**Bag palletizing fork gripper: product brief**

**Who it is for**
- We sell it from our catalogue to integrators who palletize filled bags of feed, cement and seed.
- The forks reach between the rollers of a conveyor, lift one bag and let it drop on the stack.
- Volume: 100 a year.

**Bags and duty**
- One bag of up to 45 kg, accelerated upward at up to 1 g.
- Bags 400 to 600 mm wide, up to 1,000 mm long and 170 mm thick.
- Up to 30 bags a minute. Opening and closing take at most 0.6 s each.
- Bag width is set on site with hand tools.
- The opening angle can be set anywhere from 50° to 80°.

**Conveyor**
- 50 mm rollers at 76.2 mm pitch, with 120 mm free below the roller tops.
- Pitch varies a little between sites, so fork spacing must adjust.

**Robot**
- Mounting after ISO 9409-1-125: six M10 screws from above and two 10 mm dowels, all on a 125 mm circle.
- The wrist fills a radius of 150 mm above the mounting face.
- At most 430 mm from the mounting face to the underside of the closed forks.
- At most 50 kg, controls included.

**Supply and control**
- The cell gives compressed air at 4 to 6 bar and 24 V DC.
- It needs an "open" and a "closed" signal. "Closed" may only appear when the bag is secure.
- Leave two spare air functions for later options.

**Safety and upkeep**
- A held bag must stay held when air and power fail.
- A worker must be able to free that bag without air.
- Indoor use in bag dust, with no routine greasing.
- No edge that meets the bag may tear it.

---

**What a bag asks of a fork**

I split the bag between two forks that swing in from its long sides. Each takes 22.5 kg, or 221 N. If that weight lies in the middle of the tines, about 107 mm inboard of the pivot, it asks 24 N m. At the tips, 194.5 mm inboard, it asks 43 N m. The robot's 1 g doubles this to 86 N m. Air may fail at that moment, so holding must not depend on pressure.

A cylinder pushing straight on a lever is the simple answer. With a 24 mm lever and 810 N at 4 bar it holds 19 N m, less than half the static worst case, and nothing once vented. I choose a toggle: a 24 mm lever on the jaw shaft and a 30 mm link to the piston rod. Closed, the rod's pin stands 1 mm past dead centre. The bag then loads the link with 43 / 0.024 = 1.8 kN, and 1/30 of that, 60 N, pushes the piston further onto its stop. The bag locks its own jaw.

**Two drives that pass each other**

From pivot to the end of its plug, a drive reaches 273 mm inward. Two drives in line would keep the side plates 2 × (273 − 20) = 506 mm apart, which rules out 400 mm bags. So I set them 45 mm either side of the middle, each hung from its own boom, and the cylinders pass with 44.5 mm between them. The second drive is the first turned half round, so both use the same pieces.

This puts each fork's middle 121 mm from its boom. Fork, drive and half a bag twist the boom with about 42 N m, or 84 N m at 2 g. On a round tube only friction would resist that. I take an extruded octagon, 48 mm across flats with a 34 mm bore, in 6063-T6. Six identical split clamps hold the booms: four under the plate and two that slide. Four M8 screws free a drive for the width setting.

A sliding clamp lies on its side, and its bracket reaches 8 mm above the top of the end clamps. Spacers of 12.7 mm lower the booms so that it passes under the plate with 4.7 mm to spare. The plate is an H of 25.4 mm 6061-T6. Hoses drop through its gap, and four slots take out about 1.4 kg.

**Inside the drive**

The bore is an oval of 36 × 64 mm, 2,026 mm² in area. At 6 bar it pushes 1,216 N and pulls 1,095 N. A round bore of that area with the same wall would be 58 mm wide; the oval keeps the cylinder within the housing's 46 mm. Opening lifts the fork. At 4 bar the piston pulls with 730 N, and the leverage at 80° is 24.5 mm per radian, which gives 18 N m. A fork weighs about 10 kg, with its centre some 125 mm below the pivot when closed, so it asks about 10 × 9.81 × 0.125 = 12 N m.

The link's thrust must not bend the piston rod. Two rollers on the knee pin carry it into a hardened wear plate. At 2 g each roller takes 1.8 kN at 12.8 mm from the load in the link, so the 10 mm pin bends to 23,000 / 98 = 235 MPa. That calls for a hardened pin. Lever shaft and link are case-hardened 16MnCr5. The shaft runs in two sealed, greased needle bearings.

The housing is two milled halves in 7075-T6, parted on the middle plane so that a cutter reaches the linkage room and the linkage can be laid in. A short pin in the nose, pushed with a punch, tilts the link back about 13° and frees a bag without air.

The open stop is an M6 screw in the rod's tail, landing on a steel washer over rubber. A thread insert grips it at every setting. A key reaches it once the plug in the base is out. The piston travels 35 mm for 45° and 54.4 mm for 90°.

A steel cam on the rod passes two inductive switches. The closed one trips 0.5 mm before the stroke ends, when the link is already past dead centre.

**Forks between rollers**

Between 50 mm rollers there is 26.2 mm. Tines of 12.7 mm stainless rod leave 6.7 mm each side. If half the sixteen tines carry the bag at 2 g, each takes 110 N at its tip and bends to 110 × 201 / 201 mm³ = 110 MPa.

One thick tube per fork would have to stop the holders turning by grip alone. Two 25.4 × 5 mm tubes, 76.2 mm apart, take the tines' moment as a push and a pull. The drive is off the middle, so four tines overhang on the long side. With 28 N on each tip, they load each tube with 82 N per tine at 48, 124, 200 and 277 mm from the arm. That makes 53 N m, or 38 MPa, and 77 MPa at 2 g. The outermost tip then drops roughly 3 mm at rest, an estimate still to be tested.

One M6 screw pinches each holder on the upper tube; the lower tube keeps it upright. A 5 mm side plate guides the bag, scalloped between the tines to clear the rollers.

**Making a hundred a year**

Most pieces are milled or turned from bar and plate, with tapped holes and no castings. Side plates and cartridge lids are laser-cut. Booms and barrels start as extruded profile. The sensor bodies and hose combs are printed in PA12, since their slots and windows then need no tool. Only the boom caps are moulded. At 400 a year that tool is my least certain process choice.

**Air, wires and assembly**

A four-station manifold stands on the plate beside the wrist. Two double-solenoid valves drive the jaws and keep their state without power; two stations are blanked for options. Each cylinder port has a meter-out flow control. Hoses and cables lie in combs under the plate, and loops hang free for the width setting. No line crosses a turning joint.

The toggle is greased and closed between the halves first. Then come head, piston, barrel and base on four long M5 screws, then cartridge, arms and fork. The bracket goes on the boom, and the finished drive goes on the bracket with two M10 screws and two dowels. The same two screws release a drive for service.

**Check against the brief**

- Payload and holding without air: the geometry locks. To be tested with 45 kg at 1 g upward, and with the air off.
- Bag width: met. The plates set from 349 to 572 mm, and to 612 mm with both drives in their brackets' outer holes. A 600 mm bag has only 6 mm each side, and that step means unscrewing the drives. The cylinder head then clears the bracket by 0.25 mm.
- Bag thickness: met. From 6 mm inside the side plates, the housing hangs lowest at its heel, 192 mm above the tines. With the roller tops 19 mm above the tines, 173 mm of that is left. Nearer the plates its chin leaves 165 mm, so they must stand just over 4 mm off a 170 mm bag.
- Bag length: to be tested. A 1,000 mm bag overhangs the outer tines by 233 mm at each end, and the widest setting leaves 264 mm between the tips.
- Time: to be tested. For 80° the piston travels 50.2 mm, which at 70 mm/s would take 0.72 s. So the flow controls are set for an average of 85 mm/s, and the stroke takes 50.2 / 85 = 0.59 s. Its stops then take (85 / 70)² = 1.47 times the blow that 70 mm/s would give, so both the cushion and that speed at 4 bar are to be tested. 30 bags a minute is to be tested at 4 bar.
- Opening angle: met, 45° to 90° for the 50° to 80° asked.
- Rollers: met between the tines. The plate's ends have no scallops. Where a long roller lies under such an end, its top may stand only about 4 mm above the tines, so the ends must be scalloped too before release.
- Depth: met. The tips sweep 83 mm below the tines' top. Even with the roller tops 19 mm above the tines, that is 102 of the 120 mm free. The bag must also be released that 83 mm above the stack.
- Spacing: met for pitch changes up to about 1.6 mm. The tine between the two arms moves only 4.6 mm one way, and the side plate's scallops can't follow: the outer ones, three pitches off the middle, have 5 mm round a roller. If the buyer's pitch varies more, the plate needs other scallops.
- Robot face: met, six M10 threads and two 10 mm dowel holes on 125 mm. Wrist: met, with 170 mm radius free for 150 mm. Height: met, 389 of 430 mm. Mass: met, 45.3 of 50 kg.
- Signals: to be tested, since "closed" trips only 0.5 mm past dead centre. They show the piston's place, not the bag's presence, so the buyer must say whether "closed" has to prove a bag too.
- Spare air functions: met, two stations.
- Release without air, grease life in bag dust, and bag tearing: to be tested. The tine tips are rounded, but the side plate's rim, windows and scallops are still drawn sharp and must be rounded first.

The cell must supply a safety dump and soft-start valve. When vented, an open fork can swing shut almost as fast as air closes it, since the same flow control throttles both. So the manual warns people to stay out of its swing until it hangs still. That hazard stays open: a valve must hold the vented fork, or the buyer must confirm that the cell's guard stays locked until then.

design.py (build123d, millimetres) builds the pieces and their assembly, and ends with product, the parts list, where each made piece names the folder of its shop programs. Its other words: bodies: what moves as one, the first standing still; joins: how the copies of a body hold; joints: a tree, each at 0 in the pose drawn; stops: copies that meet at the end of a range; loops: pins that close a linkage; cables: drawn only; order: each copy with the way it comes from, and how far; show: about six seconds of the product at work; stands: false if it is held, hung or bolted down; mounted: what a wall, door or bench holds; part_of: the larger machine; carries: the load of its use; yearly: how many are made in a year; spec: the ratings, loads, sizes and flows of such a product; drives: what moves each axis; tools: tool points with their payload. Part 1 of 3:

FILE: design.py
"""Bag palletizing fork gripper: an H-plate, two booms, two pneumatic toggle drives and two forks of eight tines."""
import math
from functools import cache

from build123d import *


# X runs along the booms, Y along the tine tubes. The second drive and fork are the first, turned half round about Z.
# A drive's own frame has its origin on the jaw pivot, with +x outward and +y toward its boom.

# ---- Holes and screws
PITCH = {4: 0.7, 5: 0.8, 6: 1, 8: 1.25, 10: 1.5}
CLEARANCE = {4: 4.5, 5: 5.5, 6: 6.6, 8: 9, 10: 11}
HEAD_D = {4: 7, 5: 8.5, 6: 10, 8: 13, 10: 16}
KEY = {4: 3, 5: 4, 6: 5, 8: 6, 10: 8}
DRILL_POINT = 140
RUN_OUT = 1.6  # pitches of drilled hole under a thread
REAM_STOCK, REAM_ROOM = 0.2, 0.6
LEAD_IN = 0.4
SLIP, GRIP = 0.03, 0.02  # a dowel's play in the piece that comes off it, and its hole's undersize where it stays
CUP_GRIP = 0.04  # a drawn cup's seat in aluminium, R7
PORT_D, PORT_PITCH, PORT_CORE = 9.73, 0.907, 8.8  # G1/8, ISO 228

# ---- Flange plate
PLATE_L, PLATE_W, PLATE_T, PLATE_R = 606, 322, 25.4, 6
WEB_L, GAP_W, GAP_R = 192, 134, 19
SLOT_L, SLOT_W, SLOT_X, SLOT_Y = 166, 32, 139, 115
CENTRE_BORE = 85
BOLT_CIRCLE, ROBOT_DOWEL = 125, 10
ROBOT_SCREW, ROBOT_THREAD = 10, 20
INDEX_HOLE = (0, -83, 0)
OPTION_PITCH, OPTION_DEPTH = 50.8, 16
PLATE_CBORE, PLATE_SEAT = 16, 9.4

# ---- Booms and their clamps
BOOM_AF, BOOM_R, BOOM_L, BOOM_Y = 48, 6, 609.6, 121
BOOM_BORE = 34
GROOVE_W, GROOVE_DEPTH = 5.5, 3.5
CAP_T, CAP_R, CAP_TAB, CAP_TAB_W, CAP_TAB_T = 3.5, 2.5, 17, 5, 2.6
CAP_SKIRT, CAP_WALL, CAP_PLAY, CAP_DRAFT = 10, 1.6, 0.3, 1
CATCH_D, CATCH_FROM, CATCH_W = 35.4, 5, 4  # the groove in the boom that the cap's bead snaps into
CLAMP_L, CLAMP_W, CLAMP_H, CLAMP_GAP = 50, 76, 31, 2
CLAMP_BEVEL = (10, 8)
SEAT_RELIEF, SEAT_R = 0.3, 6.5  # the clamp bears on the boom's four slanted faces
PINCH_X, PINCH_Y, PINCH_CBORE, PINCH_SEAT = 12.5, 30, 14, 17.7
FOOT_X, FOOT_Y, FOOT_THREAD = 15, 22.5, 13.2
CLAMP_DOWEL, CLAMP_DOWEL_DEPTH, CLAMP_EYE = 6, 9, 6
SPACER_T = 12.7
END_CLAMP_X = 262.3

# ---- Where a drive hangs
PIVOT_X, DRIVE_Y, PIVOT_DROP = 209, 45, 98.5
SLIDE_X = -94  # the sliding clamp, from the pivot
BRACKET_T, BRACKET_R, BRACKET_CBORE, BRACKET_SEAT = 22, 3, 14.5, 8.3
BRACKET_OUTLINE = [(-121, -2), (-35, -2), (-35, 36), (-61, 137.5), (-121, 137.5)]
BRACKET_RELIEF, RELIEF_Z, RELIEF_R = 7.5, 65, 8.5  # lets the bracket pass the end clamp
SLEEVE_D, SLEEVE_BORE, SLEEVE_L = 16, 10.5, 12

# ---- Toggle
LEVER, LINK, ROD_Z = 24, 30, 30
OVER_CENTRE = 1  # the rod's pin stands this far past dead centre
OPENING, WIDEST_OPENING = 45, 90  # as the angle screw is set on delivery, and with that screw turned right in
OVERTRAVEL = 0.05  # degrees that the link asks of the lever as it crosses dead centre; the pins' play takes them up
KNEE_X = LEVER + OVER_CENTRE


def stroke_at(angle):
    """How far the piston has gone back when the jaw stands open by this angle."""
    a = math.radians(angle)
    return KNEE_X - LEVER * math.cos(a) + math.sqrt(LINK**2 - (ROD_Z - LEVER * math.sin(a)) ** 2)


STROKE, FULL_STROKE = stroke_at(OPENING), stroke_at(WIDEST_OPENING)
JOURNAL, SHAFT_SQUARE, SQUARE_R, SQUARE_ROOT = 25, 19, 4, 0.5
HUB_R, LEVER_W, LEVER_R, LEVER_BLEND, FORK_GAP = 15, 20, 9, 8.5, 8.2
PIN_D, PIN_PLAY = 10, 0.05
KNEE_D, KNEE_L, KNEE_C = 10, 40, 2  # ISO 8734 pin: diameter, length, lead
LINK_T, LINK_R, LINK_WAIST = 8, 8, 13
ROLLER_D, ROLLER_W, ROLLER_Y = 20, 10, 9.8
ROD_END_L, ROD_END_W, ROD_END_R, ROD_END_FORK = 68, 19, 8, 10.5
CAM_L, CAM_H, CAM_R = 6, 12, 2  # its front edge trips the closed switch, its rear edge the open one
SHAFT_BEARING, SHAFT_SEAL = (25, 32, 12, 2.5, 26), 2  # bore, outside, width without the seal, needle, count: DIN 618 HK2514-RS, with its lip seal outward
ROLLER_BORE, ROLLER_OD, ROLLER_L, ROLLER_NEEDLE, ROLLER_N, ROLLER_WALL = 10, 14, 10, 1.5, 18, 0.5  # DIN 618 HK1010
STRIP_T, STRIP_PLAY = 6, 0.05  # wear plate and stop pad
WEAR_L, WEAR_W, WEAR_AT = 70, 40, (-2, ROD_Z + ROLLER_D / 2 + STRIP_T / 2)
PAD_L, PAD_W, PAD_AT = 18, 27, (23, -LEVER_R - STRIP_T / 2)

# ---- Drive housing
HALF_W, HEAD_HALF_W, STEP_X = 23, 22.5, -31
BROW_AT, BROW_R, BROW_DEPTH = (11, 36), 6.5, 0.5  # the shallow step round the nose's upper screw
KEYWAY_AT, KEYWAY_L, KEYWAY_W, KEYWAY_DEPTH = (-78, 30), 22, 6, 2  # the upright slot in the cover's side face
NOSE_X, NOSE_TOP, CHIN, NOSE_R = 45, 60, -26, 14
REAR_X, BACK_Z, BELLY_Z, HEEL_Z = -123, 83, -10.5, -17
HOUSING_OUTLINE = [(REAR_X, HEEL_Z, 0), (-93, HEEL_Z, 3), (-86, BELLY_Z, 9), (-30, BELLY_Z, 9), (-20, CHIN, 8), (NOSE_X, CHIN, NOSE_R),
                   (NOSE_X, NOSE_TOP, NOSE_R), (3, NOSE_TOP, 20), (-24, BACK_Z, 6), (REAR_X, BACK_Z, 0)]  # x, z, corner radius
ROOM_W, ROOM_R, ROOM_FRONT, ROOM_TOP, HUB_ROOM = 10.2, 3.2, 33.4, 41, 17.5
WAY_Z = (19, 43)  # the rod's way
# The rollers run between the wear plate, which takes the closing thrust, and the slot's hard-anodised floor, which takes the open fork's 180 N (135 MPa).
# Their play is less than half of what bush and guide band allow the knee, so the rod carries no side load.
TRACK_DEPTH, TRACK_PLAY, TRACK_SPARE = 20.4, 0.06, (1.5, 0.5)  # spare: past the open and the closed end
TRACK_LIP, ROLLER_ENTRY = 8, 3  # the release pin's wall overhangs the slot's closed end to this depth, and the rollers pass it this far back
HOUSING_SCREWS = [(23, 53.5), (23, -20), (-113.5, -10.5), (-116, 72)]
HOUSING_CBORE, HOUSING_SEAT = 9.5, 17
HOUSING_DOWELS, HOUSING_DOWEL, HOUSING_DOWEL_DEPTH = [(-97, -2), (-14, 60)], 6, 10.5
MOUNT_X, MOUNT_Z = (-109, -54), (9, 51)
MOUNT_SCREWS, COVER_DOWELS = list(zip(MOUNT_X, MOUNT_Z)), list(zip(MOUNT_X, MOUNT_Z[::-1]))
MOUNT_DOWELS = [COVER_DOWELS[1], (-62, 66)]  # the upper one
MOUNT_THREAD, MOUNT_DOWEL, MOUNT_DOWEL_DEPTH = 13.4, 10, 12
WIDE_SHIFT = 20  # for the widest bags the drive goes on its bracket this much further out, in a second set of holes
WIDE_SCREW = (MOUNT_X[0] + WIDE_SHIFT, MOUNT_Z[1])
MOUNT_THREADS = MOUNT_SCREWS + [(x - WIDE_SHIFT, z) for x, z in (WIDE_SCREW, MOUNT_SCREWS[1])]
MOUNT_SEATS = [(x - shift, z) for x, z in MOUNT_DOWELS for shift in (0, WIDE_SHIFT)]
SPARE_HOLES, SPARE_THREAD = [(x, z) for x in (-85, -40) for z in (5, 56)], 10
TICK_ANGLES, TICK_R, TICK_L, TICK_W, TICK_DEPTH = range(60, 151, 15), 28, 7, 1, 0.3
RELEASE_WAY, RELEASE_D = 6, 5.8
RELEASE_COLLAR, RELEASE_COLLAR_T, RELEASE_ROOM, RELEASE_TRAVEL = 8.6, 1.2, (34.7, 43.9, 9), 8  # room: from, to, bore
RELEASE_X = KNEE_X + LINK_R + 0.2  # its tip; pushed in, it tilts the link 13 degrees back, where a bag's weight overcomes pins and seals
RING_D, RING_BORE, RING_T = 45, 32.2, 2.4

# ---- Cylinder
BORE_W, BORE_H = 36, 64  # oval, equal to a round bore of 50; milled to size, hard anodised and polished to Ra 0.4
BARREL_WALL, BARREL_L = 3.5, 101
BARREL_LEAD, BARREL_LEAD_ANGLE = 2.5, 20  # the seals' lead-in at both ends, after ISO 3601-2
COVER_W, COVER_H, COVER_R, CYL_HEAD_L, CYL_BASE_L = 45.5, 74, 2, 26, 20  # narrower than the housing, so that the head clears the bracket in the outer holes
SPIGOT_L, SPIGOT_PLAY, SPIGOT_GROOVE, SPIGOT_CORD = 7.5, 0.1, (3, 2.8, 1.55), 2  # groove: from the face, wide, under the bore
TIE_Y, TIE_Z, TIE_SEAT, TIE_CORNER, TIE_THREAD = 17.5, 31.5, 7, 12, 11.4
TIE_L, TIE_END = 150, 22
HEAD_PORT_X, BASE_PORT_X, PORT_THREAD, PORT_DEPTH, AIR_WAY, AIR_WAY_Z = -13, -8, 8.5, 15, 5, 24.5
BASE_RIM, BASE_RIB, BASE_BOSS, BASE_POCKET, BASE_POCKET_R = 2.5, 3, 25, 5, 2.2
PLUG_D, PLUG_T, PLUG_AF, PLUG_THREAD, PLUG_PITCH, PLUG_L = 22, 3, 19, 10, 1, 9
PLUG_RING, PLUG_RING_SEAT = (10, 1.5), (13.8, 1.15)
PLUG_RELIEF = (8.4, 2)  # across and wide: the thread runs out here, so that the head seats
CUSHION_D, CUSHION_BORE, CUSHION_T, CUSHION_ROOM, CUSHION_SQUEEZE = 27, 10, 6, 28, 0.2  # 90 Shore A: 2.2 MPa under the piston's pull; the fork's blow, 20% at 70 mm/s, is to be tested at 85
CUSHION_WASHER = (27.8, 6.2, 4)  # outside, way for the key, thickness; it spreads the angle screw's thrust over the rubber
CLIP_T, CLIP_LUG, CLIP_B, CLIP_HOLE, CLIP_GAP = 1.2, 4.8, 2.9, 2, 5.4  # DIN 472 28 x 1.2 keeps washer and cushion in
CLIP_GROOVE, CLIP_SLOT, CLIP_EDGE = 29.4, 1.3, 2.1
CUSHION_SEAT = CLIP_EDGE + CLIP_SLOT + CUSHION_WASHER[2] + CUSHION_T - CUSHION_SQUEEZE
ROD_D, ROD_WAY, ROD_STUD, ROD_STUD_L, ROD_THREAD_L = 16, 17, 10, 23, 20
ROD_TAIL, ROD_TAIL_PITCH, ROD_TAIL_L, ROD_TAIL_THREAD, ROD_FLATS, ROD_FLATS_L = 12, 1.25, 29, 13, 13, 8  # the angle screw's head seats on the tail at the widest opening
ROD_RING, ROD_GROOVE = (9.5, 1.5), (4, 2, 9.7)  # seals the piston on the rod; groove: from the shoulder, wide, across
ADJUSTER, ADJUSTER_L, ADJUSTER_ROOM = 6, 30, 31
INSERT_D, INSERT_L, INSERT_SUNK, INSERT_THREAD, INSERT_GRIP = 7.3, 9, 0.5, 11, 0.06  # DIN 8140 B: its sprung middle coil grips the angle screw at every setting
GLAND_D, GLAND_DEPTH, BUSH_L, BUSH_FLANGE, BUSH_FLANGE_T, BUSH_PLAY, BUSH_GRIP = 24, 20, 14, 28, 2, 0.1, 0.04
ROD_SEAL_ID, ROD_SEAL_OD, ROD_SEAL_H = 16, 24, 5
PISTON_L, PISTON_PLAY, PISTON_BOSS, PISTON_BOSS_T = 18, 0.3, 26, 1
PISTON_GROOVE, PISTON_CORD, BAND_GROOVE = (3.5, 4.2, 3.1), 3.53, (10, 5.6, 1.5)  # an X-ring, which can't roll: 12% squeeze, 8% where the barrel bulges at 6 bar
CAM_X = KNEE_X - ROD_END_L - CAM_L  # the rod's shoulder
BARREL_X = REAR_X - CYL_HEAD_L
PISTON_X = BARREL_X - SPIGOT_L
BASE_X = BARREL_X - BARREL_L
CUSHION_X = BASE_X + SPIGOT_L - CUSHION_SEAT
OPEN_STOP_X = BASE_X + SPIGOT_L - CLIP_EDGE - CLIP_SLOT  # the washer's face
ROD_L = CAM_X - PISTON_X
FLOW_H, FLOW_AXIS, FLOW_REACH, FLOW_D = 42, 33, 26, 13

# ---- Sensor cartridge, all
CARTRIDGE_X, CARTRIDGE_L, CARTRIDGE_W, CARTRIDGE_H, CARTRIDGE_R = -72.5, 92, 34, 15, 3
KEEL_L, KEEL_W, KEEL_PLAY = 76, 9.5, 0.25
KEEL_BAR, KEEL_BEAM, KEEL_POST, KEEL_PILLAR = 4, 2, 2.8, (3, 9)  # the frame round its two windows
SWITCH_D, SWITCH_PITCH, SWITCH_L, SWITCH_GAP, SWITCH_TIP, SWITCH_NUT = 5, 0.5, 20, 0.75, 4, (8, 2.7)
KEEL_DEPTH = BACK_Z - ROD_Z - CAM_H - SWITCH_GAP - SWITCH_TIP
# A switch trips as the cam's edge passes its axis, this far before the stroke ends: "closed" comes only past dead centre.
# Two nuts clamp each in a slot. The closed one is trimmed there; the open one goes to the tick of the angle that is set.
CLOSED_TRIP, OPEN_TRIP, SWITCH_TRIM = OVER_CENTRE / 2, 1.5, 1
CLOSED_SWITCH_X = CAM_X + CAM_L - CLOSED_TRIP - CARTRIDGE_X
OPEN_SWITCH_X = {angle: CAM_X - stroke_at(angle) + OPEN_TRIP - CARTRIDGE_X for angle in range(OPENING, WIDEST_OPENING + 1, 15)}
LEAD_X, LEAD_D = 27, 2.5
CARTRIDGE_RING, CARTRIDGE_CORD, CARTRIDGE_GROOVE = (82, 15.4, 4.5), 2, (2.7, 1.5)  # the O-ring's path round the keel; groove: wide, deep
POTTING_Z, PARTS_X, PARTS_ROOM = 12.8, -8.5, (27, 12, 2.5)  # the resin's level; the field of the board's parts
BOARD_L, BOARD_W, BOARD_T, BOARD_Z, BOARD_SCREW_X, BOARD_HOLE = 78, 16, 1.6, 8, 35, 2.4
POCKET_L, POCKET_W, LEDGE_L = BOARD_L + 2, BOARD_W + 1.5, 8
CARTRIDGE_FLOOR, CARTRIDGE_SCREW_X, CARTRIDGE_SCREW_Y, CARTRIDGE_THREAD, LID_T = 3.5, 29, 12.5, 8.5, 3
SOCKET_X, SOCKET_D, SOCKET_TOP = 13, 12, 30  # M12 A-coded, IEC 61076-2-101
SOCKET_FLANGE, SOCKET_FLANGE_T, SOCKET_NUT_AF, SOCKET_NUT_T = 15, 2, 14, 3
LID_WASHER = (9, 4.3, 0.8)  # ISO 7089 for M4
PLUG_SEAT, PLUG_AXIS, PLUG_REACH = 8, 17, 30

# ---- Fork
ARM_T, ARM_Y, ARM_W, ARM_HEAD, ARM_L, ARM_BLEND = 20, 35, 30, 35, 166.5, 20
SQUARE_GRIP = 0.04  # the arms are pressed on the shaft's squares, up to the shoulders; the set screws keep them there
TUBE_D, TUBE_WALL, TUBE_L, TUBE_PLAY = 25.4, 5, 609.6, 0.05  # the stock is centreless ground to h9
TUBE_X, TUBE_Z, TUBE_PITCH = 32, -75, 76.2
SLIT = 1.6
EAR, EAR_END, EAR_BEVEL, EAR_CBORE, EAR_SEAT = 17.5, 25.5, 5.5, 11, 7
TUBE_CLAMP_OUT, TUBE_CLAMP_TOP, TUBE_CLAMP_BEVEL = 19, 16.5, 8
TUBE_CLAMP_DOWEL, TUBE_CLAMP_DOWEL_Z, TUBE_CLAMP_DOWEL_DEPTH, ARM_DOWEL_DEPTH = 4, 11, 4, 7
TINES, TINE_PITCH = 8, 76.2
HOLDER_T, HOLDER_IN, HOLDER_OUT, HOLDER_BOTTOM = 19, 21.5, 19, -113.5
COLLAR_D, COLLAR_T = 37, 4
TINE_D, TINE_X, TINE_TOP, TINE_Z, TINE_BEND, TINE_REACH = 12.7, 7, -52, -215, 25.4, 201.5
TINE_TIP, TINE_TAPER, TINE_NOSE_R = 6, 20, 2
EYE_Z, EYE_T, EYE_PLAY, EYE_TAIL, NOTCH_W, NOTCH_X = (-32.5, -102.5), 11, 0.2, 14, 11.6, -10
STUD_L = 45
SIDE_T, SIDE_TOP, SIDE_SHOULDER, SIDE_BOTTOM, SIDE_PEAK, SIDE_R = 5, -35, -90, -207.5, (-60, 110), 19
SIDE_NOTCH, SIDE_NOTCH_Z, SIDE_NOTCH_R = 50, -46.5, 4
WINDOW_D, WINDOW_Z = 50.8, -141
WINDOW_Y = [DRIVE_Y + k * TINE_PITCH for k in range(-4, 2)] + [191, 261]
SCALLOP_R, SCALLOP_Z, COUNTERSINK = 30, -214.5, 13.5
TUBE_LEVELS = (TUBE_Z, TUBE_Z - TUBE_PITCH)
ARM_HOLE_Z = (TUBE_LEVELS[0] - EAR, TUBE_LEVELS[1] + EAR)
ARM_DOWEL_Z = (TUBE_LEVELS[0] + TUBE_CLAMP_DOWEL_Z, TUBE_LEVELS[1] - TUBE_CLAMP_DOWEL_Z)
SIDE_SCREWS = [(DRIVE_Y + s * ARM_Y, ARM_HOLE_Z[1] + k * (ARM_HOLE_Z[0] - ARM_HOLE_Z[1]) / 2) for s in (-1, 1) for k in range(5)]
TINE_Y = [(k - (TINES - 1) / 2) * TINE_PITCH for k in range(TINES)]
TRAVEL_IN = 2 * (PIVOT_X + TINE_X - TINE_REACH)
TRAVEL_OUT = END_CLAMP_X - CLAMP_L - PIVOT_X - SLIDE_X

# ---- Heights above the tines' underside
PIVOT_Z = TINE_D / 2 - TINE_Z
BOOM_Z = PIVOT_Z + PIVOT_DROP
TOP = BOOM_Z + CLAMP_H + SPACER_T + PLATE_T

# ---- Valve manifold, about the foot of its bracket's rear face
STAND_L, STAND_H, STAND_T, STAND_FOOT, STAND_FOOT_T, STAND_NOTCH = 120, 86, 8, 20, 4, (11, 5, 3)
STAND_AT = (217, GAP_W / 2 + STAND_T, TOP)
STAND_SCREWS, STAND_SCREW_THREAD = [(-53, 13), (53, 13)], 14
VALVE_SCREWS, VALVE_CBORE, VALVE_SEAT = [(x, z) for x in (-54.5, 54.5) for z in (17, 74)], 7.6, 4.2
STATION_X = [-20.5 + 14 * k for k in range(4)]
VALVE_PORTS = [(x, z + s * (-1) ** k) for z, s in ((61.5, 1), (36.5, -1)) for k, x in enumerate(STATION_X)]
STATION_HOLES, STATION_HOLE = [(x, z) for x in STATION_X for z in (17.5, 79.5)], 3
SUPPLY_PORTS, PILOT_PORTS, VENT_HOLE = [(-38, 73), (-39, 49), (-38, 25), (38, 73)], [(36.5, 53.5), (45, 39)], (37.5, 24)
FITTING_D, FITTING_L, FITTING_COLLAR, SUPPLY_D, PILOT_D, PORT_L, VENT_D = 11, 20, 3, 20, 14, 14, 11
SMALL_STUD, SUPPLY_STUD, SUPPLY_PITCH, FITTING_STUD_L, STUD_ROOM = 7, 13.16, 1.337, 6, 8  # M7 and G1/4
CLIP_PEG, CLIP_PLACES = 4, [(s * (STAND_L - STAND_NOTCH[0] + 0.5) / 2, STAND_H - 0.2) for s in (-1, 1)]
MANIFOLD_Z, MANIFOLD_DEPTH = (11, 90), 79
MANIFOLD_RIB, MANIFOLD_CORNER = 5, 6
INPUT_X, BUS_X, INPUT_Z, INPUT_L, INLET_STUD = (-22, 3), 32, 55, 12, 16
INPUT_D, INPUT_DEPTH, INPUT_CARRIER = 15, 9, 8.2  # the inputs give out 24 V, so they are female: M12 A-coded, IEC 61076-2-101
CONTACT_CIRCLE, CONTACT_D, CONTACT_L = 5, 1, 6
HOSE_D, CABLE_D = 6, 5
GUIDE_X, GUIDE_L, GUIDE_T, GUIDE_H, GUIDE_DROP, GUIDE_SCREW_Y, GUIDE_Y = 80, 66, 12, 16, 10, 26, (-15, -5, 5, 15)
CABLE_GUIDE_Y = 152  # a second guide, across the first, holds the sensor cables behind the far boom

FOOT_HOLES = [(x * FOOT_X, y * FOOT_Y) for x in (-1, 1) for y in (-1, 1)]
FOOT_DOWELS = [(0, y * FOOT_Y) for y in (-1, 1)]
PINCH_HOLES = [(x * PINCH_X, y * PINCH_Y) for x in (-1, 1) for y in (-1, 1)]
END_CLAMPS = [(x * END_CLAMP_X, y * BOOM_Y) for y in (1, -1) for x in (1, -1)]
PLATE_SCREWS = [(cx + x, cy + y, 0) for cx, cy in END_CLAMPS for x, y in FOOT_HOLES]
PLATE_DOWELS = [(cx + x, cy + y, 0) for cx, cy in END_CLAMPS for x, y in FOOT_DOWELS]
ROBOT_SCREWS = [(BOLT_CIRCLE / 2 * math.cos(math.radians(a)), BOLT_CIRCLE / 2 * math.sin(math.radians(a)), 0) for a in range(30, 360, 60)]
ROBOT_DOWELS = [(s * BOLT_CIRCLE / 2, 0, 0) for s in (-1, 1)]
OPTION_HOLES = {s: [(k * OPTION_PITCH, s * PLATE_W / 2, -PLATE_T / 2) for k in (-1, 0, 1)] for s in (-1, 1)}
STAND_HOLES = [(STAND_AT[0] + x, STAND_AT[1] + y, 0) for x, y in STAND_SCREWS]
GUIDE_HOLES = [(GUIDE_X, s * GUIDE_SCREW_Y, -PLATE_T) for s in (-1, 1)] + [(s * GUIDE_SCREW_Y, CABLE_GUIDE_Y, -PLATE_T) for s in (-1, 1)]
BRACKET_SCREWS = [(SLIDE_X + x, PIVOT_DROP + z) for x, z in FOOT_HOLES]
BRACKET_DOWELS = [(SLIDE_X + x, PIVOT_DROP + z) for x, z in FOOT_DOWELS]
CARTRIDGE_HOLES = [(x * CARTRIDGE_SCREW_X, y * CARTRIDGE_SCREW_Y) for x in (-1, 1) for y in (-1, 1)]
TIE_HOLES = [(y * TIE_Y, z * TIE_Z) for y in (-1, 1) for z in (-1, 1)]

UP, DOWN, RIGHT, LEFT, BACK, FRONT = (0, 0, 1), (0, 0, -1), (1, 0, 0), (-1, 0, 0), (0, 1, 0), (0, -1, 0)
ON_FLOOR = (Align.CENTER, Align.CENTER, Align.MIN)


# ---- Features that many pieces share
def facing(way, point):
    """A place at point whose z points along way."""
    return Plane(origin=point, z_dir=way).location


def at_y(y, points):
    return [(x, y, z) for x, z in points]


def at_z(z, points):
    return [(x, y, z) for x, y in points]


def at_x(x, points):
    return [(x, y, z) for y, z in points]


@cache
def turned(*profile):
    """A solid of revolution about Z from (diameter, z) corners."""
    with BuildPart(mode=Mode.PRIVATE) as part:
        with BuildSketch(Plane.XZ):
            with BuildLine():
                Polyline([(d / 2, z) for d, z in profile], close=True)
            make_face()
        revolve(axis=Axis.Z)
    return part.part


def point_depth(d):
    return d / 2 / math.tan(math.radians(DRILL_POINT / 2))


def drilled(d, depth, through=False):
    return turned((0, 0), (d, 0), (d, -depth), (0, -depth - (0 if through else point_depth(d))))


def tapped(d, depth, flat=False):
    core, floor = d - PITCH[d], depth + RUN_OUT * PITCH[d]
    return turned((0, 0), (d, 0), (d, -depth), (core, -depth), (core, -floor), (0, -floor - (0 if flat else point_depth(core))))


def reamed(d, depth, through=False):
    mouth = (0, 0), (d + 2 * LEAD_IN, 0), (d, -LEAD_IN), (d, -depth)
    core, floor = d - REAM_STOCK, depth + REAM_ROOM
    return turned(*mouth, (0, -depth)) if through else turned(*mouth, (core, -depth), (core, -floor), (0, -floor - point_depth(core)))


def counterbored(d, cbore, seat, depth):
    return turned((0, 0), (cbore, 0), (cbore, -seat), (CLEARANCE[d], -seat), (CLEARANCE[d], -depth), (0, -depth))


def air_port():
    return turned((0, 0), (PORT_D, 0), (PORT_D, -PORT_THREAD), (PORT_CORE, -PORT_THREAD), (PORT_CORE, -PORT_DEPTH), (0, -PORT_DEPTH - point_depth(PORT_CORE)))


def holes(form, way, points):
    """Cuts form into the open part at each point, from the face that looks along way."""
    with Locations(*[facing(way, p) for p in points]):
        add(form, mode=Mode.SUBTRACT)


def rounded_outline(corners):
    """A face through (x, y, radius) corners."""
    with BuildSketch(mode=Mode.PRIVATE) as outline:
        with BuildLine():
            Polyline([c[:2] for c in corners], close=True)
        make_face()
        for x, y, r in corners:
            if r:
                fillet(outline.vertices().sort_by_distance((x, y, 0))[0], r)
    return outline.sketch


def octagon(flats, slants, r):
    """Corners of an octagon with these distances across its square and its slanted faces."""
    a, b = flats / 2, slants / math.sqrt(2) - flats / 2
    return [(x, y, r) for x, y in ((a, b), (b, a), (-b, a), (-a, b), (-a, -b), (-b, -a), (b, -a), (a, -b))]


def oval(inset):
    """The cylinder's bore, smaller by inset all round, in a sketch across X."""
    return SlotOverall(BORE_H - 2 * inset, BORE_W - 2 * inset, rotation=90)


def oval_groove(x, width, depth):
    with BuildSketch(Plane.YZ.offset(x), mode=Mode.PRIVATE) as groove:
        oval(-1)
        SlotOverall(BORE_H - 2 * depth, BORE_W - 2 * depth, rotation=90, mode=Mode.SUBTRACT)
    extrude(groove.sketch, amount=width, mode=Mode.SUBTRACT)


# ---- Frame
def make_flange_plate():
    with BuildPart() as plate:
        with BuildSketch() as outline:
            Rectangle(PLATE_L, PLATE_W)
            with GridLocations(PLATE_L + WEB_L, 0, 2, 1):
                RectangleRounded(PLATE_L, GAP_W, GAP_R, mode=Mode.SUBTRACT)
            fillet([v for v in outline.vertices() if abs(v.X) > PLATE_L / 2 - 1], PLATE_R)
            with GridLocations(2 * SLOT_X, 2 * SLOT_Y, 2, 2):
                SlotOverall(SLOT_L, SLOT_W, mode=Mode.SUBTRACT)
            Circle(CENTRE_BORE / 2, mode=Mode.SUBTRACT)
        extrude(amount=-PLATE_T)
        holes(drilled(ROBOT_SCREW - PITCH[ROBOT_SCREW], PLATE_T, True), UP, ROBOT_SCREWS)
        holes(tapped(ROBOT_SCREW, ROBOT_THREAD), UP, ROBOT_SCREWS)
        holes(reamed(ROBOT_DOWEL, PLATE_T, True), UP, ROBOT_DOWELS)
        holes(drilled(8, PLATE_T, True), UP, [INDEX_HOLE])
        holes(counterbored(8, PLATE_CBORE, PLATE_SEAT, PLATE_T), UP, PLATE_SCREWS)
        holes(reamed(CLAMP_DOWEL + SLIP, PLATE_T, True), UP, PLATE_DOWELS)
        holes(tapped(6, STAND_SCREW_THREAD), UP, STAND_HOLES)
        holes(tapped(5, TIE_THREAD), DOWN, GUIDE_HOLES)
        holes(tapped(8, OPTION_DEPTH), FRONT, OPTION_HOLES[-1])
        holes(tapped(8, OPTION_DEPTH), BACK, OPTION_HOLES[1])
    return plate.part


def make_clamp_spacer():
    with BuildPart() as spacer:
        Box(CLAMP_L, CLAMP_W, SPACER_T, align=ON_FLOOR)
        holes(drilled(CLEARANCE[8], SPACER_T, True), UP, at_z(SPACER_T, FOOT_HOLES))
        holes(drilled(CLEARANCE[6], SPACER_T, True), UP, at_z(SPACER_T, FOOT_DOWELS))
    return spacer.part


def make_clamp_base():
    with BuildPart() as base:
        with BuildSketch(Plane.YZ):
            with Locations((0, (CLAMP_H + CLAMP_GAP / 2) / 2)):
                Rectangle(CLAMP_W, CLAMP_H - CLAMP_GAP / 2)
            add(rounded_outline(octagon(BOOM_AF + 2 * SEAT_RELIEF, BOOM_AF, SEAT_R)), mode=Mode.SUBTRACT)
        extrude(amount=CLAMP_L / 2, both=True)
        holes(tapped(8, FOOT_THREAD), UP, at_z(CLAMP_H, FOOT_HOLES))
        holes(reamed(CLAMP_DOWEL - GRIP, CLAMP_DOWEL_DEPTH), UP, at_z(CLAMP_H, FOOT_DOWELS))
        holes(tapped(8, FOOT_THREAD), DOWN, at_z(CLAMP_GAP / 2, PINCH_HOLES))
    return base.part


def make_clamp_cap():
    side, (across, high) = CLAMP_W / 2, CLAMP_BEVEL
    with BuildPart() as cap:
        with BuildSketch(Plane.YZ):
            Polygon((side, -CLAMP_GAP / 2), (-side, -CLAMP_GAP / 2), (-side, high - CLAMP_H), (across - side, -CLAMP_H),
                    (side - across, -CLAMP_H), (side, high - CLAMP_H), align=None)
            add(rounded_outline(octagon(BOOM_AF + 2 * SEAT_RELIEF, BOOM_AF, SEAT_R)), mode=Mode.SUBTRACT)
        extrude(amount=CLAMP_L / 2, both=True)
        holes(counterbored(8, PINCH_CBORE, CLAMP_H - PINCH_SEAT, CLAMP_H), DOWN, at_z(-CLAMP_H, PINCH_HOLES))
        holes(drilled(CLAMP_EYE, CLAMP_H, True), DOWN, [(0, 0, -CLAMP_H)])
    return cap.part


def make_boom():
    with BuildPart() as boom:
        with BuildSketch(Plane.YZ):
            add(rounded_outline(octagon(BOOM_AF, BOOM_AF, BOOM_R)))
            Circle(BOOM_BORE / 2, mode=Mode.SUBTRACT)
            with GridLocations(BOOM_AF, 0, 2, 1):
                RectangleRounded(2 * GROOVE_DEPTH, GROOVE_W, 0.5, mode=Mode.SUBTRACT)
        extrude(amount=BOOM_L / 2, both=True)
        mouth = turned((0, 0), (BOOM_BORE + 2, 0), (BOOM_BORE, -1), (BOOM_BORE, -CATCH_FROM), (CATCH_D, -CATCH_FROM), (CATCH_D, -CATCH_FROM - CATCH_W), (0, -CATCH_FROM - CATCH_W))
        for s in (-1, 1):
            holes(mouth, (s, 0, 0), [(s * BOOM_L / 2, 0, 0)])
    return boom.part


def make_boom_cap():
    """The boom's end lies on z = 0; skirt and tabs reach down into its bore and grooves."""
    root, bead, taper = BOOM_BORE - CAP_PLAY, CATCH_D - 0.6, CAP_SKIRT * math.tan(math.radians(CAP_DRAFT))
    inside = root - 2 * CAP_WALL - 2 * taper
    with BuildPart() as cap:
        with BuildSketch():
            add(rounded_outline(octagon(BOOM_AF, BOOM_AF, BOOM_R)))
        extrude(amount=CAP_T, taper=2 * CAP_DRAFT)
        fillet(cap.faces().sort_by(Axis.Z)[-1].edges(), CAP_R)
        add(turned((root, 0), (root - taper, -CATCH_FROM - 0.05), (bead, -CATCH_FROM - 0.25), (bead, -CATCH_FROM - 1.2), (root - 2 * taper, -CATCH_FROM - CATCH_W),
                   (root - 2 * taper - 0.6, -CAP_SKIRT), (inside + taper, -CAP_SKIRT), (inside - taper, 0)))
        fillet(cap.edges().filter_by(GeomType.CIRCLE).filter_by(lambda e: abs(2 * e.radius - inside + taper) < 0.01), 0.8)
        with BuildSketch():
            with GridLocations(BOOM_AF - CAP_TAB_T - 0.6, 0, 2, 1):
                Rectangle(CAP_TAB_T, CAP_TAB_W)
        extrude(amount=-CAP_TAB, taper=CAP_DRAFT)
    return cap.part


def make_drive_bracket():
    """In the drive's frame, with the face that carries the drive on y = 0."""
    with BuildPart() as bracket:
        with BuildSketch(Plane.XZ):
            add(rounded_outline([(x, z, BRACKET_R) for x, z in BRACKET_OUTLINE]))
        extrude(amount=-BRACKET_T)
        with BuildSketch(Plane.XZ.offset(-BRACKET_T)):
            with Locations((SLIDE_X + CLAMP_L / 2 - 0.5, RELIEF_Z)):
                RectangleRounded(CLAMP_L, PIVOT_DROP, RELIEF_R, align=Align.MIN)
        extrude(amount=BRACKET_RELIEF, mode=Mode.SUBTRACT)
        holes(counterbored(8, BRACKET_CBORE, BRACKET_SEAT, BRACKET_T), FRONT, at_y(0, BRACKET_SCREWS))
        holes(drilled(CLEARANCE[10], BRACKET_T, True), FRONT, at_y(0, [*MOUNT_SCREWS, WIDE_SCREW]))
        holes(reamed(MOUNT_DOWEL - GRIP, BRACKET_T, True), FRONT, at_y(0, MOUNT_DOWELS))
        holes(reamed(CLAMP_DOWEL + SLIP, BRACKET_T, True), FRONT, at_y(0, BRACKET_DOWELS))
    return bracket.part


def make_ring(outside, inside, length, edge=0):
    """A plain ring that stands on z = 0."""
    with BuildPart() as ring:
        Cylinder(outside / 2, length, align=ON_FLOOR)
        if edge:
            chamfer(ring.edges().filter_by(GeomType.CIRCLE), edge)
        Cylinder(inside / 2, length, align=ON_FLOOR, mode=Mode.SUBTRACT)
    return ring.part


def make_screw_sleeve():
    return make_ring(SLEEVE_D, SLEEVE_BORE, SLEEVE_L, LEAD_IN)


# ---- Drive housing
@cache
def housing_half():
    """What both halves share: the +y one, parted on y = 0."""
    room_from, room_to, room_d = RELEASE_ROOM
    track_from, track_to, track_floor = KNEE_X - FULL_STROKE - TRACK_SPARE[0], KNEE_X + TRACK_SPARE[1], ROD_Z - ROLLER_D / 2 - TRACK_PLAY
    with BuildPart(mode=Mode.PRIVATE) as half:
        with BuildSketch(Plane.XZ):
            add(rounded_outline(HOUSING_OUTLINE))
        extrude(amount=-HALF_W)
        with Locations((STEP_X, HEAD_HALF_W, 0)):
            Box(BACK_Z, HALF_W, 2 * BACK_Z, align=(Align.MIN, Align.MIN, Align.CENTER), mode=Mode.SUBTRACT)
        with BuildSketch(Plane.XZ.offset(-HEAD_HALF_W)):
            with Locations(BROW_AT):
                RectangleRounded(NOSE_X, NOSE_TOP, BROW_R, align=Align.MIN)
        extrude(amount=BROW_DEPTH, mode=Mode.SUBTRACT)
        with BuildSketch(Plane.XZ.offset(-HEAD_HALF_W)):  # the angle scale
            for angle in TICK_ANGLES:
                with PolarLocations(TICK_R, 1, angle):
                    SlotOverall(TICK_L, TICK_W)
        extrude(amount=TICK_DEPTH, mode=Mode.SUBTRACT)
        with BuildSketch(Plane.XZ):  # room for lever, link and rod end
            step, floor = WEAR_AT[0], 1 + PAD_AT[1]
            add(rounded_outline([(REAR_X, WAY_Z[0], 0), (-HUB_ROOM, WAY_Z[0], ROOM_R), (-HUB_ROOM, 0, 0), (0, floor + 1, 0), (ROOM_FRONT, floor + 1, ROOM_R),
                                 (ROOM_FRONT, ROOM_TOP, ROOM_R), (step, ROOM_TOP, 0), (step, WAY_Z[1], 0), (REAR_X, WAY_Z[1], 0)]))
            Circle(HUB_ROOM)
        extrude(amount=-ROOM_W, mode=Mode.SUBTRACT)
        with BuildSketch(Plane.XZ.offset(-TRACK_LIP)):  # guide slot, its closed end undercut behind the release pin's wall
            with Locations(((track_from + track_to) / 2, (track_floor + ROOM_TOP) / 2)):
                SlotCenterToCenter(track_to - track_from, ROOM_TOP - track_floor)
        extrude(amount=TRACK_LIP - TRACK_DEPTH, mode=Mode.SUBTRACT)
        with BuildSketch(Plane.XZ):  # wear plate's seat
            with Locations(WEAR_AT):
                SlotOverall(WEAR_L + 2 * STRIP_PLAY, STRIP_T + 2 * STRIP_PLAY)
        extrude(amount=-TRACK_DEPTH, mode=Mode.SUBTRACT)
        with BuildSketch(Plane.XZ):  # stop pad's seat
            with Locations(PAD_AT):
                SlotOverall(PAD_L + 2 * STRIP_PLAY, STRIP_T + 2 * STRIP_PLAY)
        extrude(amount=-PAD_W / 2 - 0.2, mode=Mode.SUBTRACT)
        with BuildSketch(Plane.XZ):  # the cartridge's keel goes down here
            with Locations((CARTRIDGE_X, WAY_Z[1] - 1)):
                Rectangle(KEEL_L + 2 * KEEL_PLAY, BACK_Z, align=(Align.CENTER, Align.MIN))
        extrude(amount=-KEEL_W / 2 - KEEL_PLAY, mode=Mode.SUBTRACT)
        with BuildSketch(Plane.XZ):  # the release pin's way
            with Locations((NOSE_X, ROD_Z)):
                Rectangle(2 * (NOSE_X - ROOM_FRONT + 1), RELEASE_WAY)
        extrude(amount=-RELEASE_WAY / 2, mode=Mode.SUBTRACT)
        holes(drilled(room_d, room_to - room_from, True), RIGHT, [(room_to, 0, ROD_Z)])  # guides its collar and stops it both ways
        holes(reamed(SHAFT_BEARING[1] - CUP_GRIP, HALF_W, True), FRONT, [(0, ROOM_W, 0)])
        holes(drilled(BUSH_FLANGE + 0.1, BUSH_FLANGE_T + 0.1, True), LEFT, [(REAR_X, 0, ROD_Z)])  # centres the cylinder
        holes(tapped(5, TIE_THREAD), LEFT, [(REAR_X, TIE_Y, ROD_Z + s * TIE_Z) for s in (-1, 1)])
        holes(tapped(4, CARTRIDGE_THREAD), UP, [(CARTRIDGE_X + x, y, BACK_Z) for x, y in CARTRIDGE_HOLES if y > 0])
    return half.part


def make_housing_mount_half():
    with BuildPart() as half:
        add(housing_half())
        holes(drilled(5, HALF_W, True), FRONT, at_y(0, HOUSING_SCREWS))
        holes(reamed(HOUSING_DOWEL - GRIP, HOUSING_DOWEL_DEPTH), FRONT, at_y(0, HOUSING_DOWELS))
        holes(tapped(10, MOUNT_THREAD, flat=True), BACK, at_y(HALF_W, MOUNT_THREADS))
        holes(reamed(MOUNT_DOWEL + SLIP, MOUNT_DOWEL_DEPTH), BACK, at_y(HALF_W, MOUNT_SEATS))
    return half.part


def make_housing_cover_half():
    with BuildPart() as half:
        add(housing_half())
        mirror(about=Plane.XZ, mode=Mode.REPLACE)
        holes(counterbored(5, HOUSING_CBORE, HALF_W - HOUSING_SEAT, HALF_W), FRONT, at_y(-HALF_W, HOUSING_SCREWS))
        holes(reamed(HOUSING_DOWEL + SLIP, HOUSING_DOWEL_DEPTH), BACK, at_y(0, HOUSING_DOWELS))
        holes(tapped(10, MOUNT_THREAD, flat=True), FRONT, at_y(-HALF_W, MOUNT_SCREWS))
        holes(reamed(MOUNT_DOWEL, MOUNT_DOWEL_DEPTH), FRONT, at_y(-HALF_W, COVER_DOWELS))
        holes(tapped(8, SPARE_THREAD), FRONT, at_y(-HALF_W, SPARE_HOLES))
        with BuildSketch(Plane.XZ.offset(HALF_W)):
            with Locations(KEYWAY_AT):
                SlotOverall(KEYWAY_L, KEYWAY_W, rotation=90)
        extrude(amount=-KEYWAY_DEPTH, mode=Mode.SUBTRACT)
    return half.part


def make_thrust_ring():
    return make_ring(RING_D, RING_BORE, RING_T, LEAD_IN)


def make_release_pin():
    """Along z from the tip that meets the link's head."""
    length = NOSE_X - RELEASE_X
    collar = length - (NOSE_X - RELEASE_ROOM[1])
    with BuildPart() as pin:
        Cylinder(RELEASE_D / 2, length, align=ON_FLOOR)
        chamfer(pin.edges().filter_by(GeomType.CIRCLE), LEAD_IN)
        with Locations((0, 0, collar - RELEASE_COLLAR_T)):
            Cylinder(RELEASE_COLLAR / 2, RELEASE_COLLAR_T, align=ON_FLOOR)
    return pin.part


def make_lever_shaft():
    shoulder, end = ARM_Y - ARM_T / 2, ARM_Y + ARM_T / 2
    with BuildPart() as shaft:
        with BuildSketch(Plane.XZ) as lever:
            Circle(HUB_R)
            with Locations((LEVER / 2, 0)):
                SlotCenterToCenter(LEVER, 2 * LEVER_R)
            fillet([v for v in lever.vertices() if 0 < v.X < HUB_R - 1], LEVER_BLEND)
        extrude(amount=LEVER_W / 2, both=True)
        Box(4 * LEVER, FORK_GAP, 4 * LEVER, mode=Mode.SUBTRACT)
        Cylinder(JOURNAL / 2, 2 * shoulder, rotation=(90, 0, 0))
        chamfer([e for e in shaft.edges() if abs(abs(e.center().Y) - shoulder) < 0.01], LEAD_IN)
        with BuildSketch(Plane.XZ):
            RectangleRounded(SHAFT_SQUARE, SHAFT_SQUARE, SQUARE_R + 0.6)
        extrude(amount=end, both=True)
        fillet([e for f in shaft.faces().filter_by(Plane.XZ) if abs(abs(f.center().Y) - shoulder) < 0.01 for e in f.inner_wires()[0].edges()], SQUARE_ROOT)
        chamfer([e for e in shaft.edges() if abs(abs(e.center().Y) - end) < 0.01], LEAD_IN)
        holes(reamed(PIN_D - GRIP, LEVER_W, True), BACK, [(LEVER, LEVER_W / 2, 0)])
    return shaft.part


def make_link():
    """Flat on z = 0, from the lever's pin along x to the rod's."""
    flank = ((LINK / 2) ** 2 + (LINK_WAIST / 2) ** 2 - LINK_R**2) / (2 * LINK_R - LINK_WAIST)
    with BuildPart() as link:
        with BuildSketch() as outline:
            with Locations((0, 0), (LINK, 0)):
                Circle(LINK_R)
            reach = LINK / 2 * LINK_R / (LINK_R + flank)
            with Locations((LINK / 2, 0)):
                Rectangle(LINK - 2 * reach, 2 * LINK_R * (flank + LINK_WAIST / 2) / (LINK_R + flank))
                with GridLocations(0, LINK_WAIST + 2 * flank, 1, 2):
                    Circle(flank, mode=Mode.SUBTRACT)
        extrude(amount=LINK_T)
        holes(reamed(PIN_D + PIN_PLAY, LINK_T, True), UP, [(0, 0, LINK_T), (LINK, 0, LINK_T)])
    return link.part


def make_rod_end():
    """About its pin; the shank points to -x."""
    with BuildPart() as end:
        with BuildSketch(Plane.XZ):
            Circle(ROD_END_R)
            Rectangle(ROD_END_L, 2 * ROD_END_R, align=(Align.MAX, Align.CENTER))
        extrude(amount=ROD_END_W / 2, both=True)
        Box(2 * ROD_END_FORK, FORK_GAP, 2 * ROD_END_FORK, mode=Mode.SUBTRACT)
        holes(reamed(PIN_D - GRIP, ROD_END_W, True), BACK, [(0, ROD_END_W / 2, 0)])
        holes(tapped(ROD_STUD, ROD_THREAD_L), LEFT, [(-ROD_END_L, 0, 0)])
    return end.part


def make_trip_cam():
    """Along z from the rod's shoulder; its +y face passes the switches."""
    with BuildPart() as cam:
        with BuildSketch():
            with Locations((0, (CAM_H - ROD_END_R) / 2)):
                RectangleRounded(ROD_END_W, CAM_H + ROD_END_R, CAM_R)
        extrude(amount=CAM_L)
        holes(drilled(ROD_STUD + 0.2, CAM_L, True), UP, [(0, 0, CAM_L)])
    return cam.part


def make_roller():
    with BuildPart() as roller:
        Cylinder(ROLLER_D / 2, ROLLER_W, align=ON_FLOOR)
        chamfer(roller.edges().filter_by(GeomType.CIRCLE), LEAD_IN)
        holes(reamed(ROLLER_OD - GRIP, ROLLER_W, True), UP, [(0, 0, ROLLER_W)])
    return roller.part


def make_strip(length, width):
    """A hardened strip with round ends, which the housing's pockets wrap; it stands on z = 0."""
    with BuildPart() as strip:
        with BuildSketch():
            SlotOverall(length, STRIP_T)
        extrude(amount=width)
    return strip.part


def make_wear_plate():
    return make_strip(WEAR_L, WEAR_W)


def make_stop_pad():
    return make_strip(PAD_L, PAD_W)


# ---- Cylinder
def spigot(x, way):
    """The oval spigot with its O-ring groove, from the cover's face at x along way (1 or -1)."""
    land, width, depth = SPIGOT_GROOVE
    with BuildPart(mode=Mode.PRIVATE) as part:
        with BuildSketch(Plane.YZ.offset(x)):
            oval(SPIGOT_PLAY)
        extrude(amount=way * SPIGOT_L)
        chamfer(part.faces().sort_by(Axis.X)[-1 if way > 0 else 0].edges(), LEAD_IN)
        oval_groove(x + way * land, way * width, depth)
    return part.part


def make_cylinder_head():
    """On the rod's axis, with the face that meets the housing on x = 0."""
    with BuildPart() as head:
        with BuildSketch(Plane.YZ):
            RectangleRounded(COVER_W, COVER_H, COVER_R)
        extrude(amount=-CYL_HEAD_L)
        add(spigot(-CYL_HEAD_L, -1))
        holes(drilled(CLEARANCE[5], CYL_HEAD_L, True), RIGHT, at_x(0, TIE_HOLES))
        holes(reamed(GLAND_D, GLAND_DEPTH, True), RIGHT, [(0, 0, 0)])
        holes(drilled(ROD_WAY, CYL_HEAD_L + SPIGOT_L, True), RIGHT, [(0, 0, 0)])
        holes(air_port(), UP, [(HEAD_PORT_X, 0, COVER_H / 2)])
        holes(drilled(AIR_WAY, CYL_HEAD_L + SPIGOT_L + HEAD_PORT_X), LEFT, [(-CYL_HEAD_L - SPIGOT_L, 0, AIR_WAY_Z)])
    return head.part


def make_cylinder_base():
    """On the rod's axis, with the face that meets the barrel on x = 0."""
    with BuildPart() as base:
        with BuildSketch(Plane.YZ):
            RectangleRounded(COVER_W, COVER_H, COVER_R)
        extrude(amount=-CYL_BASE_L)
        add(spigot(0, 1))
        with BuildSketch(Plane.YZ.offset(-CYL_BASE_L)):  # corners let down for the tie rods' heads
            with GridLocations(COVER_W, COVER_H, 2, 2):
                RectangleRounded(2 * TIE_CORNER, 2 * TIE_CORNER, 4.5)
        extrude(amount=TIE_SEAT, mode=Mode.SUBTRACT)
        with BuildSketch(Plane.YZ.offset(-CYL_BASE_L)) as pockets:  # four pockets leave a boss and a cross of ribs
            Rectangle(COVER_W - 2 * BASE_RIM, COVER_H - 2 * BASE_RIM)
            Rectangle(COVER_W, BASE_RIB, mode=Mode.SUBTRACT)
            Rectangle(BASE_RIB, COVER_H, mode=Mode.SUBTRACT)
            Circle(BASE_BOSS / 2, mode=Mode.SUBTRACT)
            with GridLocations(COVER_W, COVER_H, 2, 2):
                Rectangle(2 * (TIE_CORNER + BASE_RIM), 2 * (TIE_CORNER + BASE_RIM), mode=Mode.SUBTRACT)
            fillet(pockets.vertices(), BASE_POCKET_R)
        extrude(amount=BASE_POCKET, mode=Mode.SUBTRACT)
        holes(drilled(CLEARANCE[5], CYL_BASE_L, True), RIGHT, at_x(0, TIE_HOLES))
        holes(drilled(PLUG_THREAD, CYL_BASE_L + SPIGOT_L, True), RIGHT, [(SPIGOT_L, 0, 0)])
        holes(drilled(CUSHION_ROOM, CUSHION_SEAT, True), RIGHT, [(SPIGOT_L, 0, 0)])
        holes(drilled(CLIP_GROOVE, CLIP_SLOT, True), RIGHT, [(SPIGOT_L - CLIP_EDGE, 0, 0)])
        holes(drilled(*PLUG_RING_SEAT, True), LEFT, [(-CYL_BASE_L, 0, 0)])
        holes(air_port(), UP, [(BASE_PORT_X, 0, COVER_H / 2)])
        holes(drilled(AIR_WAY, SPIGOT_L - BASE_PORT_X), RIGHT, [(SPIGOT_L, 0, AIR_WAY_Z)])
    return base.part


def make_barrel():
    with BuildPart() as barrel:
        with BuildSketch(Plane.YZ):
            oval(-BARREL_WALL)
            SlotOverall(BORE_H, BORE_W, rotation=90, mode=Mode.SUBTRACT)
        extrude(amount=-BARREL_L)
        for x, inward in ((0, -1), (-BARREL_L, 1)):
            with BuildSketch(Plane.YZ.offset(x)):
                oval(-BARREL_LEAD * math.tan(math.radians(BARREL_LEAD_ANGLE)))
            with BuildSketch(Plane.YZ.offset(x + inward * BARREL_LEAD)):
                oval(0)
            loft(ruled=True, mode=Mode.SUBTRACT)
    return barrel.part


def make_piston():
    """The boss that lands on the head lies on x = 0. The bore is plain, so the barrel lines the oval up before the nut is tightened."""
    with BuildPart() as piston:
        with BuildSketch(Plane.YZ.offset(-PISTON_BOSS_T)):
            oval(PISTON_PLAY)
        extrude(amount=PISTON_BOSS_T - PISTON_L)
        chamfer(piston.edges().filter_by(Plane.YZ), LEAD_IN)
        with BuildSketch(Plane.YZ):
            Circle(PISTON_BOSS / 2)
        extrude(amount=-PISTON_BOSS_T)
        for land, width, depth in (PISTON_GROOVE, BAND_GROOVE):
            oval_groove(-land, -width, depth)
        holes(reamed(ROD_TAIL + PIN_PLAY, PISTON_L, True), RIGHT, [(0, 0, 0)])
    return piston.part

def make_piston_rod():
    """Along z, from the shoulder that the piston seats on."""
    land, width, core = ROD_GROOVE
    tip = ROD_L + ROD_STUD_L
    with BuildPart() as rod:
        add(turned((0, -ROD_TAIL_L), (ROD_TAIL - 2, -ROD_TAIL_L), (ROD_TAIL, 1 - ROD_TAIL_L), (ROD_TAIL, -land - width), (core, -land - width), (core, -land), (ROD_TAIL, -land), (ROD_TAIL, 0),
                   (ROD_D - 1, 0), (ROD_D, 1.5), (ROD_D, ROD_L), (ROD_STUD, ROD_L), (ROD_STUD, tip - 1), (ROD_STUD - 2, tip), (0, tip)))
        with Locations(*[(0, s * (ROD_FLATS + ROD_D) / 2, ROD_L - ROD_FLATS_L) for s in (-1, 1)]):  # spanner flats
            Box(ROD_D, ROD_D, ROD_FLATS_L, align=ON_FLOOR, mode=Mode.SUBTRACT)
        holes(drilled(INSERT_D - PITCH[ADJUSTER], ADJUSTER_ROOM), DOWN, [(0, 0, -ROD_TAIL_L)])
        holes(drilled(INSERT_D, INSERT_THREAD, True), DOWN, [(0, 0, -ROD_TAIL_L)])
    return rod.part


def make_rod_bush():
    """Its flange stands on z = 0 and centres the cylinder on the housing."""
    seat, bore = GLAND_D + BUSH_GRIP, ROD_D + BUSH_PLAY
    with BuildPart() as bush:
        add(turned((bore, -BUSH_L), (seat - 1, -BUSH_L), (seat, 0.5 - BUSH_L), (seat, 0), (BUSH_FLANGE, 0), (BUSH_FLANGE, BUSH_FLANGE_T - LEAD_IN),
                   (BUSH_FLANGE - 2 * LEAD_IN, BUSH_FLANGE_T), (bore + 2 * LEAD_IN, BUSH_FLANGE_T), (bore, BUSH_FLANGE_T - LEAD_IN)))
    return bush.part


def make_base_plug():
    neck, relief = PLUG_RELIEF
    with BuildPart() as plug:
        add(turned((0, -PLUG_L), (PLUG_THREAD - 1.4, -PLUG_L), (PLUG_THREAD, 0.7 - PLUG_L), (PLUG_THREAD, -relief), (neck, -relief), (neck, 0), (PLUG_D, 0),
                   (PLUG_D, PLUG_T - LEAD_IN), (PLUG_D - 2 * LEAD_IN, PLUG_T), (0, PLUG_T)))
        with Locations(*[(0, s * (PLUG_AF + PLUG_D) / 2, 0) for s in (-1, 1)]):  # spanner flats
            Box(PLUG_D, PLUG_D, PLUG_T, align=ON_FLOOR, mode=Mode.SUBTRACT)
    return plug.part


def make_cushion():
    return make_ring(CUSHION_D, CUSHION_BORE, CUSHION_T)


def make_cushion_washer():
    return make_ring(*CUSHION_WASHER)


# ---- Sensor cartridge
@cache
def cartridge_pocket():
    """The room for the board, with a ledge at each end."""
    with BuildPart(mode=Mode.PRIVATE) as pocket:
        with BuildSketch(Plane.XY.offset(CARTRIDGE_FLOOR)):
            RectangleRounded(POCKET_L, POCKET_W, 1)
        extrude(amount=CARTRIDGE_H - CARTRIDGE_FLOOR)
        with Locations(*[(s * (POCKET_L - LEDGE_L) / 2, 0, CARTRIDGE_FLOOR) for s in (-1, 1)]):
            Box(LEDGE_L, POCKET_W, BOARD_Z - CARTRIDGE_FLOOR, align=ON_FLOOR, mode=Mode.SUBTRACT)
    return pocket.part


def make_cartridge_body():
    (ring_l, ring_w, ring_r), (groove_w, groove_depth) = CARTRIDGE_RING, CARTRIDGE_GROOVE
    with BuildPart() as body:
        with BuildSketch():
            RectangleRounded(CARTRIDGE_L, CARTRIDGE_W, CARTRIDGE_R)
        extrude(amount=CARTRIDGE_H)
        with BuildSketch():
            RectangleRounded(KEEL_L, KEEL_W, 1)
        extrude(amount=-KEEL_DEPTH)
        chamfer(body.faces().sort_by(Axis.Z)[0].edges(), 0.5)
        add(cartridge_pocket(), mode=Mode.SUBTRACT)
        with BuildSketch():  # the O-ring's groove
            RectangleRounded(ring_l + groove_w, ring_w + groove_w, ring_r + groove_w / 2)
            RectangleRounded(ring_l - groove_w, ring_w - groove_w, ring_r - groove_w / 2, mode=Mode.SUBTRACT)
        extrude(amount=groove_depth, mode=Mode.SUBTRACT)
        with BuildSketch(Plane.XZ):  # a window for each switch and its lead
            for start, end in ((KEEL_POST - KEEL_L / 2, KEEL_PILLAR[0]), (KEEL_PILLAR[1], KEEL_L / 2 - KEEL_POST)):
                with Locations((start, KEEL_BAR - KEEL_DEPTH)):
                    RectangleRounded(end - start, KEEL_DEPTH - KEEL_BAR - KEEL_BEAM, 0.5, align=Align.MIN)
        extrude(amount=KEEL_W, both=True, mode=Mode.SUBTRACT)
        with BuildSketch(Plane.XY.offset(-KEEL_DEPTH)):  # the slots in which they are set
            for start, end in ((OPEN_SWITCH_X[WIDEST_OPENING], OPEN_SWITCH_X[OPENING]), (CLOSED_SWITCH_X, CLOSED_SWITCH_X)):
                with Locations(((start + end) / 2, 0)):
                    SlotCenterToCenter(end - start + 2 * SWITCH_TRIM, SWITCH_D + 0.3)
        extrude(amount=KEEL_BAR, mode=Mode.SUBTRACT)
        with Locations(*[(x, -KEEL_W / 2, -KEEL_DEPTH) for x in OPEN_SWITCH_X.values()]):  # a tick for each opening angle
            Box(TICK_W, 2 * TICK_DEPTH, KEEL_BAR, align=ON_FLOOR, mode=Mode.SUBTRACT)
        holes(drilled(LEAD_D + 0.2, CARTRIDGE_FLOOR + KEEL_BEAM, True), UP, [(s * LEAD_X, 0, CARTRIDGE_FLOOR) for s in (-1, 1)])
        holes(drilled(1.7, BOARD_Z - 1.5, True), UP, [(s * BOARD_SCREW_X, 0, BOARD_Z) for s in (-1, 1)])
        holes(drilled(CLEARANCE[4], CARTRIDGE_H, True), UP, at_z(CARTRIDGE_H, CARTRIDGE_HOLES))
    return body.part


def make_cartridge_lid():
    with BuildPart() as lid:
        with BuildSketch():
            RectangleRounded(CARTRIDGE_L, CARTRIDGE_W, CARTRIDGE_R)
            with Locations(*CARTRIDGE_HOLES):
                Circle(CLEARANCE[4] / 2, mode=Mode.SUBTRACT)
            with Locations((SOCKET_X, 0)):
                Circle(SOCKET_D / 2 + 0.3, mode=Mode.SUBTRACT)
        extrude(amount=LID_T)
    return lid.part


def make_sensor_board():
    with BuildPart() as board:
        with BuildSketch():
            Rectangle(BOARD_L, BOARD_W)
            with GridLocations(2 * BOARD_SCREW_X, 0, 2, 1):
                Circle(BOARD_HOLE / 2, mode=Mode.SUBTRACT)
        extrude(amount=BOARD_T)
    return board.part


def make_potting():
    """Clear resin, poured round the board, its leads and the socket's foot; the lamps show through it."""
    with BuildPart() as potting:
        add(cartridge_pocket())
        split(bisect_by=Plane.XY.offset(POTTING_Z), keep=Keep.BOTTOM)
        with Locations((0, 0, BOARD_Z)):
            Box(BOARD_L, BOARD_W, BOARD_T, align=ON_FLOOR, mode=Mode.SUBTRACT)
        with Locations((PARTS_X, 0, BOARD_Z + BOARD_T)):
            Box(*PARTS_ROOM, align=ON_FLOOR, mode=Mode.SUBTRACT)
        holes(make_sensor_socket(), UP, [(SOCKET_X, 0, BOARD_Z + BOARD_T)])
        holes(make_board_screw(), UP, [(s * BOARD_SCREW_X, 0, BOARD_Z + BOARD_T) for s in (-1, 1)])
        holes(drilled(LEAD_D + 0.2, BOARD_Z, True), UP, [(s * LEAD_X, 0, BOARD_Z) for s in (-1, 1)])
    return potting.part


# ---- Fork
def make_jaw_arm():
    """About the pivot; both sides are alike, so one piece serves all four places."""
    with BuildPart() as arm:
        with BuildSketch(Plane.XZ) as outline:
            Circle(ARM_HEAD / 2)
            Rectangle(ARM_W, ARM_L, align=(Align.CENTER, Align.MAX))
            fillet([v for v in outline.vertices() if -ARM_HEAD / 2 < v.Y < -1], ARM_BLEND)
            RectangleRounded(SHAFT_SQUARE - SQUARE_GRIP, SHAFT_SQUARE - SQUARE_GRIP, SQUARE_R, mode=Mode.SUBTRACT)
        extrude(amount=ARM_T / 2, both=True)
        chamfer(arm.edges().filter_by(Plane.XZ), LEAD_IN)
        holes(drilled(6, ARM_HEAD, True), RIGHT, [(ARM_HEAD / 2, 0, 0)])
        holes(drilled(6, ARM_W, True), RIGHT, [(ARM_W / 2, 0, z) for z in ARM_HOLE_Z])
        holes(reamed(TUBE_CLAMP_DOWEL - GRIP, ARM_DOWEL_DEPTH), RIGHT, [(ARM_W / 2, 0, z) for z in ARM_DOWEL_Z])
    return arm.part
